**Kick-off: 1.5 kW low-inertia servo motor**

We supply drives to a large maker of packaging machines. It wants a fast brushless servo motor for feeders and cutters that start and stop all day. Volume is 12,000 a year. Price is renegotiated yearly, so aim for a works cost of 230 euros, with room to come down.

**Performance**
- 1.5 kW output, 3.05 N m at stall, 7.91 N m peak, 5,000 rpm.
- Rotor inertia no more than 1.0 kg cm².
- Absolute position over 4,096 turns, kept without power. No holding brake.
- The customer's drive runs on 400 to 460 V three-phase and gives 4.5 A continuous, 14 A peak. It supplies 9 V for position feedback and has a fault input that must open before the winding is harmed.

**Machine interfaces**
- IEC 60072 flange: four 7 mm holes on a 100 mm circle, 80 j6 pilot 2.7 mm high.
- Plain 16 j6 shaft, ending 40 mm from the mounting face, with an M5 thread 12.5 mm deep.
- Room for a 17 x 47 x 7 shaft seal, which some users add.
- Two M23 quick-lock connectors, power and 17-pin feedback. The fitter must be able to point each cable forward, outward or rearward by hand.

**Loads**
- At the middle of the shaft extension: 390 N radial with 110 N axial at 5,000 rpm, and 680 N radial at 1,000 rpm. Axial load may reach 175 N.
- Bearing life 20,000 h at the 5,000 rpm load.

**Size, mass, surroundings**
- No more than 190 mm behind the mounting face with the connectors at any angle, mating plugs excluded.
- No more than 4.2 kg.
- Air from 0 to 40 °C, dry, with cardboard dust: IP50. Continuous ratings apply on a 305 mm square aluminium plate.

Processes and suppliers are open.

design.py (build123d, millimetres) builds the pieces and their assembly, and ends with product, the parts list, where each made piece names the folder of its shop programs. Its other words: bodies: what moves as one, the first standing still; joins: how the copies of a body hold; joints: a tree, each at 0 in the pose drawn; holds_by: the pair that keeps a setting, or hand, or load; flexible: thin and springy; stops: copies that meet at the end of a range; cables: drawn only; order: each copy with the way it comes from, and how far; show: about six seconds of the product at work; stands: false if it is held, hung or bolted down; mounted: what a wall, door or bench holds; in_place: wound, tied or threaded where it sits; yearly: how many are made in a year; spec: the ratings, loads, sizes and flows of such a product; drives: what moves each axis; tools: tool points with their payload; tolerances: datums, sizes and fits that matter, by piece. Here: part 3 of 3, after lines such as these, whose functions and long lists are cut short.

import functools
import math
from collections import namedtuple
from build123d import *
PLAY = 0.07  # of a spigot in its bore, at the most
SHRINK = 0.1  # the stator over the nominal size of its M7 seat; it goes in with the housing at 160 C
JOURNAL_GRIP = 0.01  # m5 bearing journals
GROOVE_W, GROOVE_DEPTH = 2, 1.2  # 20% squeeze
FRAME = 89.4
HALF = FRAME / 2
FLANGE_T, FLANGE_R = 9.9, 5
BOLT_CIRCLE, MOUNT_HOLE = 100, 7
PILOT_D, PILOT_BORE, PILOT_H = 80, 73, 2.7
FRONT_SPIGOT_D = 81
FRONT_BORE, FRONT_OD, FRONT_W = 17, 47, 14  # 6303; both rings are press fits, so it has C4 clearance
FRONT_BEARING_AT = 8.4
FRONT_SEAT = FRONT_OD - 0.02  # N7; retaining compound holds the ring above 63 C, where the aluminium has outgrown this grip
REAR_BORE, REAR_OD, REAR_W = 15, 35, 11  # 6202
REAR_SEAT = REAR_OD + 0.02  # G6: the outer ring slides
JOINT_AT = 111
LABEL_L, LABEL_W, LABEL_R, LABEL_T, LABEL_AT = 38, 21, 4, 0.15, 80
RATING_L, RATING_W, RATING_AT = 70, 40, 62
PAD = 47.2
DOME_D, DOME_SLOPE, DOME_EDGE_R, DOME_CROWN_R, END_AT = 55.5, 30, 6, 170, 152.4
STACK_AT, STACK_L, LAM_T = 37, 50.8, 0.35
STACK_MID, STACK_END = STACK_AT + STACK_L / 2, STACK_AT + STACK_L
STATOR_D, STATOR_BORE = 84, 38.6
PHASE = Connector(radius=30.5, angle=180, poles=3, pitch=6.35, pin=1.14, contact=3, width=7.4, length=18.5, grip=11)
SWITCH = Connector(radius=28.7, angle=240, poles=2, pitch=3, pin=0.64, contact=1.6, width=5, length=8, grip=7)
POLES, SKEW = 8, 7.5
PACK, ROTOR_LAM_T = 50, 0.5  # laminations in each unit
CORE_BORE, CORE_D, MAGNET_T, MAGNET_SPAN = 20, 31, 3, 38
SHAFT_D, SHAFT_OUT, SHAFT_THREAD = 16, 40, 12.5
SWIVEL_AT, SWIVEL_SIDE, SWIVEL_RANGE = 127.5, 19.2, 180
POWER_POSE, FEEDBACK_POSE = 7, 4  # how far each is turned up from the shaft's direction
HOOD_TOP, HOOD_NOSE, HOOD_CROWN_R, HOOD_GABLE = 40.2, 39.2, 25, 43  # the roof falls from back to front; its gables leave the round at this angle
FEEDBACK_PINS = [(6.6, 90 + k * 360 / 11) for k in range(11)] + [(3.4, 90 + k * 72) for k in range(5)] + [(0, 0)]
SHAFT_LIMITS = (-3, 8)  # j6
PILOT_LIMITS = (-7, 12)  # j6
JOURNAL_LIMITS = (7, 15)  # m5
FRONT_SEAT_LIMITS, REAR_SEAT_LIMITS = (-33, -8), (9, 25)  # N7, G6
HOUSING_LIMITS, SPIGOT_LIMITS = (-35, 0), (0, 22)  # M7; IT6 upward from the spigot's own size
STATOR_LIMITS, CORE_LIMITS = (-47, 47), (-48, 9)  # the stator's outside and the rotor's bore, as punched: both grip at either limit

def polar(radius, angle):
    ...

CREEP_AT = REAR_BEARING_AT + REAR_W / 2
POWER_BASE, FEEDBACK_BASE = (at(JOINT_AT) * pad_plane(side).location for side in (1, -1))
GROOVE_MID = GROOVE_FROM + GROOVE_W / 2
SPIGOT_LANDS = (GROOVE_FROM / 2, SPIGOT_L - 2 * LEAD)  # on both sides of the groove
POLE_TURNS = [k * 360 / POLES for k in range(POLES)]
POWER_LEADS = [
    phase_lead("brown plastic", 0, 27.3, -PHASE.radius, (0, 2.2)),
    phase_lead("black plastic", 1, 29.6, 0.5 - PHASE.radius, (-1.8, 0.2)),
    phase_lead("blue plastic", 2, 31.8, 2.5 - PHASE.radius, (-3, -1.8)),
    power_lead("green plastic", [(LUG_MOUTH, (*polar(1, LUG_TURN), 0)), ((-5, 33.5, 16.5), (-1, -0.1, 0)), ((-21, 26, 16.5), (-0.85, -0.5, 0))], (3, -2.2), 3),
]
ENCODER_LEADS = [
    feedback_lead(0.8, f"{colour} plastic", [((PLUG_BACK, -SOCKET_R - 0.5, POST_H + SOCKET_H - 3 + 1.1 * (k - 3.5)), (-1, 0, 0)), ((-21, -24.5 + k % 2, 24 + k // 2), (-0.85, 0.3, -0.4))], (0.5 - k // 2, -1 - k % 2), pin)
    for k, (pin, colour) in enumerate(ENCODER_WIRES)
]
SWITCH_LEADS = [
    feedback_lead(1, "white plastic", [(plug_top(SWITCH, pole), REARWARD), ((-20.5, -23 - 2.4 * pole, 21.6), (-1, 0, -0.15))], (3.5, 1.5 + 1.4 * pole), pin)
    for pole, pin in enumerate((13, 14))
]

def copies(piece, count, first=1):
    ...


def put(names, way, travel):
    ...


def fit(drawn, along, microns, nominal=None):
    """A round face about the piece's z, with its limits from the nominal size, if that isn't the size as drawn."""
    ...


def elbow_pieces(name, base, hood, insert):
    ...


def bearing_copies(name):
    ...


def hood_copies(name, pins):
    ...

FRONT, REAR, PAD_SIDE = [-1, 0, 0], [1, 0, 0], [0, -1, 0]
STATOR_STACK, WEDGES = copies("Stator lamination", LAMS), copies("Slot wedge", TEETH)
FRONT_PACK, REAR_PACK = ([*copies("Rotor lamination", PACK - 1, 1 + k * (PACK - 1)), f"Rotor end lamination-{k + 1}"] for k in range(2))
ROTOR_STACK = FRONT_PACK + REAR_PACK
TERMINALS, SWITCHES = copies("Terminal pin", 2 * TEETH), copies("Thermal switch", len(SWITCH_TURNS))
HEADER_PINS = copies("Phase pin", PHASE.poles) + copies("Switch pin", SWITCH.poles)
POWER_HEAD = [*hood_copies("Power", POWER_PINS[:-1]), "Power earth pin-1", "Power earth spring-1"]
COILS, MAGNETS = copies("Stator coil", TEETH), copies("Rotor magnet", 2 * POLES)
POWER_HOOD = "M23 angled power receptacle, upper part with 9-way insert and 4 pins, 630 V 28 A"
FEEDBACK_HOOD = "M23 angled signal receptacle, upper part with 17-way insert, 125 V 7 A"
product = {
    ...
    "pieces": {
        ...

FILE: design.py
        **elbow_pieces("Power", "M23 angled power receptacle, flange with friction swivel", POWER_HOOD, "#5c1018 plastic"),
        "Power pin": {"bought": POWER_HOOD, "material": "brass", "finish": "gold", "grams": 0.6},
        "Power earth pin": {"bought": POWER_HOOD, "material": "brass", "finish": "gold", "grams": 0.6},
        "Power earth spring": {"bought": POWER_HOOD, "material": "phosphor bronze", "finish": "nickel", "grams": 0.03},
        **elbow_pieces("Feedback", "M23 angled signal receptacle, flange with friction swivel", FEEDBACK_HOOD, "#8a8468 plastic"),
        "Feedback pin": {"bought": FEEDBACK_HOOD, "material": "brass", "finish": "gold", "grams": 0.15},
        "Warning label": {"bought": f"self-adhesive polyester label {LABEL_L} x {LABEL_W}", "material": "PET", "finish": "white plastic", "grams": 0.2},
        "Serial label": {"bought": "self-adhesive polyester label 24 x 6.5", "material": "PET", "finish": "white plastic", "grams": 0.03},
        "Rating label": {"bought": f"self-adhesive polyester label {RATING_L} x {RATING_W}", "material": "PET", "finish": "white plastic", "grams": 0.6},
    },
    "tolerances": {
        "Shaft": {"features": [
            fit(SHAFT_D, -SHAFT_OUT / 2, SHAFT_LIMITS),
            fit(FRONT_BORE + JOURNAL_GRIP, FRONT_BEARING_AT + FRONT_W / 2, JOURNAL_LIMITS, FRONT_BORE),
            fit(REAR_BORE + JOURNAL_GRIP, CREEP_AT, JOURNAL_LIMITS, REAR_BORE)]},
        "Front shield": {"features": [
            fit(PILOT_D, -PILOT_H / 2, PILOT_LIMITS),
            fit(FRONT_SEAT, FRONT_BEARING_AT + FRONT_W / 2, FRONT_SEAT_LIMITS, FRONT_OD),
            *[fit(FRONT_SPIGOT_D - PLAY, FLANGE_T + along, SPIGOT_LIMITS) for along in SPIGOT_LANDS]]},
        "Rear shield": {"features": [
            *[fit(REAR_SEAT, CREEP_AT - JOINT_AT + side * GROOVE_W, REAR_SEAT_LIMITS, REAR_OD) for side in (-1, 1)],
            *[fit(STATOR_D - PLAY, -along, SPIGOT_LIMITS) for along in SPIGOT_LANDS]]},
        "Housing": {"features": [fit(FRONT_SPIGOT_D, GROOVE_MID, HOUSING_LIMITS), fit(STATOR_D, STACK_MID - FLANGE_T, HOUSING_LIMITS)]},
        "Stator lamination": {"features": [fit(STATOR_D + SHRINK, LAM_T / 2, STATOR_LIMITS)]},
        **{piece: {"features": [fit(CORE_BORE, ROTOR_LAM_T / 2, CORE_LIMITS)]} for piece in ("Rotor lamination", "Rotor end lamination")},
    },
    "bodies": {
        "frame": ["Housing-1"],
        "rotor": ["Shaft-1", "Rotor key-1", *ROTOR_STACK, *MAGNETS, *copies("Balance ring", 2), "Magnet band-1", "Front bearing inner-1", "Front bearing balls-1", "Rear bearing inner-1", "Rear bearing balls-1", "Encoder shaft-1", "Encoder screw-1"],
        "power elbow": ["Power neck-1", "Hood screw-1", *POWER_HEAD],
        "feedback elbow": ["Feedback neck-1", "Hood screw-2", *hood_copies("Feedback", FEEDBACK_PINS)],
    },

    "joins": [
        *[[lamination, "Housing-1", "press"] for lamination in STATOR_STACK],
        *[[a, b, "weld"] for a, b in zip(STATOR_STACK, STATOR_STACK[1:])],  # four laser seams along the stack
        *[[potting, "Housing-1", "glue"] for potting in ("Front potting-1", "Rear potting-1")],
        ["Stator insulator-1", "Front potting-1", "glue"],
        *[[piece, "Rear potting-1", "glue"] for piece in COILS + WEDGES + SWITCHES + ["Stator insulator-2", "Connection ring-1"]],
        *[[pin, "Stator insulator-2", "press"] for pin in TERMINALS],
        *[[pin, COILS[k // 2], "solder"] for k, pin in enumerate(TERMINALS)],
        *[[piece, "Connection ring-1", "solder"] for piece in TERMINALS + HEADER_PINS + SWITCHES],
        *[[f"{name} plug-1", f"{name} header-1", "snap"] for name in ("Phase", "Switch")],
        *[[pin, "Housing-1", "press"] for pin in copies("Stator pin", 2)],
        ["Dowel-1", "Front shield-1", "press"],
        ["Dowel-2", "Rear shield-1", "press"],
        ["Encoder plug-1", "Encoder cap-1", "snap"],
        ["Front bearing outer-1", "Front shield-1", "press"],
        ["Front bearing outer-1", "Front shield-1", "glue"],  # anaerobic retaining compound, good to 175 C
        ["Circlip-1", "Front shield-1", "snap"],  # closed with pliers, it springs into its groove
        *[[label, "Housing-1", "glue"] for label in ("Warning label-1", "Rating label-1")],
        ["Serial label-1", "Front shield-1", "glue"],
        *[[a, b, "press"] for pack in (FRONT_PACK, REAR_PACK) for a, b in zip(pack, pack[1:])],  # peg into pit
        *[[piece, "Shaft-1", "press"] for piece in ROTOR_STACK + copies("Balance ring", 2) + ["Front bearing inner-1", "Rear bearing inner-1"]],
        *[[magnet, f"Balance ring-{1 + k // POLES}", "glue"] for k, magnet in enumerate(MAGNETS)],
        *[[piece, "Magnet band-1", "glue"] for piece in MAGNETS + copies("Balance ring", 2)],
    ],
    "joints": [
        {"name": "shaft", "type": "hinge", "on": "frame", "moves": "rotor", "at": [FRONT_BEARING_AT + FRONT_W / 2, 0, HALF], "axis": REAR},
        {"name": "power swivel", "type": "hinge", "on": "frame", "moves": "power elbow", "at": list(POWER_BASE.position), "axis": [0, 1, 0], "range": [-POWER_POSE, SWIVEL_RANGE - POWER_POSE], "holds_by": ["Power neck-1", "Power base-1"]},
        {"name": "feedback swivel", "type": "hinge", "on": "frame", "moves": "feedback elbow", "at": list(FEEDBACK_BASE.position), "axis": PAD_SIDE, "range": [0, SWIVEL_RANGE], "holds_by": ["Feedback neck-1", "Feedback base-1"]},
    ],
    "stops": [
        *[{"joint": "power swivel", "at": end - POWER_POSE, "between": ["Power neck-1", "Power base-1"]} for end in (0, SWIVEL_RANGE)],
        *[{"joint": "feedback swivel", "at": end, "between": ["Feedback neck-1", "Feedback base-1"]} for end in (0, SWIVEL_RANGE)],
    ],
    # 4 x 80 turns and 2.6 ohms a phase; hot: 3.3 N m at 4.5 A and 8.0 N m at 14 A of amplitude; 380 V between the leads at 5000 rpm and rated torque
    # At 1.5 kW it loses 139 W (copper 92, iron 35, bearings and magnets 12): on a 305 mm square plate at 40 C the housing reaches 112 C, the winding 131 C
    "drives": [{"joint": "shaft", "by": ["Stator coil-1", "Rotor magnet-1"], "rated": 3.05, "peak": 7.91, "speed": 5000 * 6, "brake": False}],
    "tools": [{"on": "Shaft-1", "at": [-SHAFT_OUT / 2, 0, HALF], "payload_kg": 39.8}],  # it carries no payload: this is the 390 N that a belt may pull at full speed
    # Rails, both from the drive in its cabinet, which has the fuses, the limits on current and on its duration, and the stop circuit (safe torque-off); all leads are ETFE, 150 C:
    #   U, V, W: 400 to 460 V from the inverter, not the mains, 4.5 A at stall, 14 A peak; power pins A, B, C, three 1 mm2 leads, phase plug, connection ring, twelve coils in star
    #   earth: power pin D, its spring to the connector's shell, one 1.5 mm2 lead, lug on the rear shield
    #   9 V, 80 mA: feedback pins 11 and 12 to the encoder's plug; sine, cosine and data come back on pins 1 to 6
    #   the drive's fault input: feedback pins 13 and 14, two leads, switch plug, connection ring, three thermal switches in series
    "cables": POWER_LEADS + ENCODER_LEADS + SWITCH_LEADS,
    "order": [
        {"put": ["Rear shield-1"]},
        put("Dowel-2", FRONT, 10),
        put("Bearing O ring-1", FRONT, 10),
        put("Shim-1", FRONT, 20),
        put("Wave washer-1", FRONT, 20),
        put("Rear O ring-1", FRONT, 12),
        {"group": "wound housing", "steps": [
            {"put": ["Housing-1"]},
            put(copies("Stator pin", 2), [0, 1, 0], 8),
            {"group": "stator", "steps": [
                {"put": STATOR_STACK[:1]},
                *[put(lamination, REAR, 2) for lamination in STATOR_STACK[1:]],
                put("Stator insulator-1", FRONT, 32),
                put("Stator insulator-2", REAR, 32),
                put(TERMINALS, REAR, 10),
                {"put": COILS, "in_place": "wound"},
                put(WEDGES, FRONT, 68),
                {"group": "ring", "steps": [
                    {"put": ["Connection ring-1"]},
                    put(SWITCHES, FRONT, 6),
                    put(["Phase header-1", "Switch header-1", *HEADER_PINS], REAR, 6),
                ]},
                put("@ring", REAR, 10),
            ]},
            put("@stator", REAR, 90),
            {"put": ["Front potting-1", "Rear potting-1"], "in_place": "poured"},
        ]},
        put("@wound housing", FRONT, 28),
        {"group": "rotor and front shield", "steps": [
            {"put": ["Shaft-1"]},
            put("Balance ring-1", REAR, 86),
            put("Rotor key-1", [0, 1, 0], 6),
            *[{"group": name, "steps": [{"put": pack[:1]}, *[put(lamination, way, 2) for lamination in pack[1:]]]} for name, pack, way in (("front unit", FRONT_PACK, REAR), ("rear unit", REAR_PACK, FRONT))],
            put("@front unit", REAR, 84),
            put("@rear unit", REAR, 58),
            put("Balance ring-2", REAR, 34),
            *[put(magnet, [0, *polar(1, POLE_TURNS[k % POLES] + (SKEW / 2 if k < POLES else -SKEW / 2))], 6) for k, magnet in enumerate(MAGNETS)],
            {"put": ["Magnet band-1"], "in_place": "wound"},
            put(bearing_copies("Rear"), REAR, 16),
            {"group": "front shield", "steps": [
                {"put": ["Front shield-1"]},
                put(bearing_copies("Front"), FRONT, 28),
                put("Circlip-1", FRONT, 14),
                put("Dowel-1", REAR, 12),
                put("Front O ring-1", REAR, 16),
            ]},
            put("@front shield", FRONT, 68),
        ]},
        put("@rotor and front shield", FRONT, 112),
        put(copies("Tie bolt", 4), FRONT, 122),
        put(copies("Base O ring", 2), PAD_SIDE, 6),
        put(["Power base-1", "Power neck-1"], PAD_SIDE, 10),
        put(["Feedback base-1", "Feedback neck-1"], PAD_SIDE, 10),
        put(copies("Base screw", 8), PAD_SIDE, 40),
        put(POWER_HEAD, PAD_SIDE, 30),
        put(hood_copies("Feedback", FEEDBACK_PINS), PAD_SIDE, 30),
        put(copies("Hood screw", 2), PAD_SIDE, 14),
        # the contacts come through the port on their leads, and only then latch into the plug
        put(["Phase plug-1", *copies("Phase contact", PHASE.poles)], REAR, 34),
        put(["Switch plug-1", *copies("Switch contact", SWITCH.poles)], REAR, 34),
        put(["Encoder spring plate-1", "Encoder flange-1", "Encoder cap-1", "Encoder board-1", "Encoder shaft-1"], REAR, 36),
        put("Encoder screw-1", REAR, 50),
        put(copies("Spring plate screw", 2), REAR, 36),
        {"put": ["Encoder plug-1"], "path": [[0, -6, 0], [20, 0, 0]]},
        put("Earth lug-1", REAR, 28),
        put("Earth washer-1", REAR, 28),
        put("Earth screw-1", REAR, 36),
        {"group": "cover", "steps": [{"put": ["Rear cover-1"]}, put("Cover gasket-1", FRONT, 10)]},
        put("@cover", REAR, 14),
        put(copies("Cover screw", 4), REAR, 16),
        put("Warning label-1", [0, 0, 1], 4),
        put("Rating label-1", [0, 1, 0], 4),
        put("Serial label-1", FRONT, 10),
    ],
    "show": [
        {"move": {"power swivel": SWIVEL_RANGE - POWER_POSE, "feedback swivel": SWIVEL_RANGE}, "seconds": 1.5},
        {"move": {"shaft": 450}, "seconds": 1},
        {"move": {"shaft": 180}, "seconds": 0.7},
        {"move": {"shaft": 1440}, "seconds": 1.8, "steady": True},
        {"move": {"power swivel": 0, "feedback swivel": 0}, "seconds": 1.2},
    ],
    "stands": False,
    "mounted": ["Front shield-1"],
    "spec": {
        "size": [SHAFT_OUT + END_AT, HALF + PAD + HOOD_TOP, FRAME], "grams": 3710, "volts": 460, "watts": 1500, "ip": 50,
        "mates": [["Front shield-1", f"PCD {BOLT_CIRCLE}"], ["Shaft-1", "M5"]],
        "loads": [{"on": "Shaft-1", "newtons": 680, "way": [0, 0, -1], "at": [-SHAFT_OUT / 2, 0, HALF]}, {"on": "Shaft-1", "newtons": 175, "way": REAR, "at": [-SHAFT_OUT, 0, HALF]}, {"joint": "shaft", "newton_metres": 7.91}],
    },
}
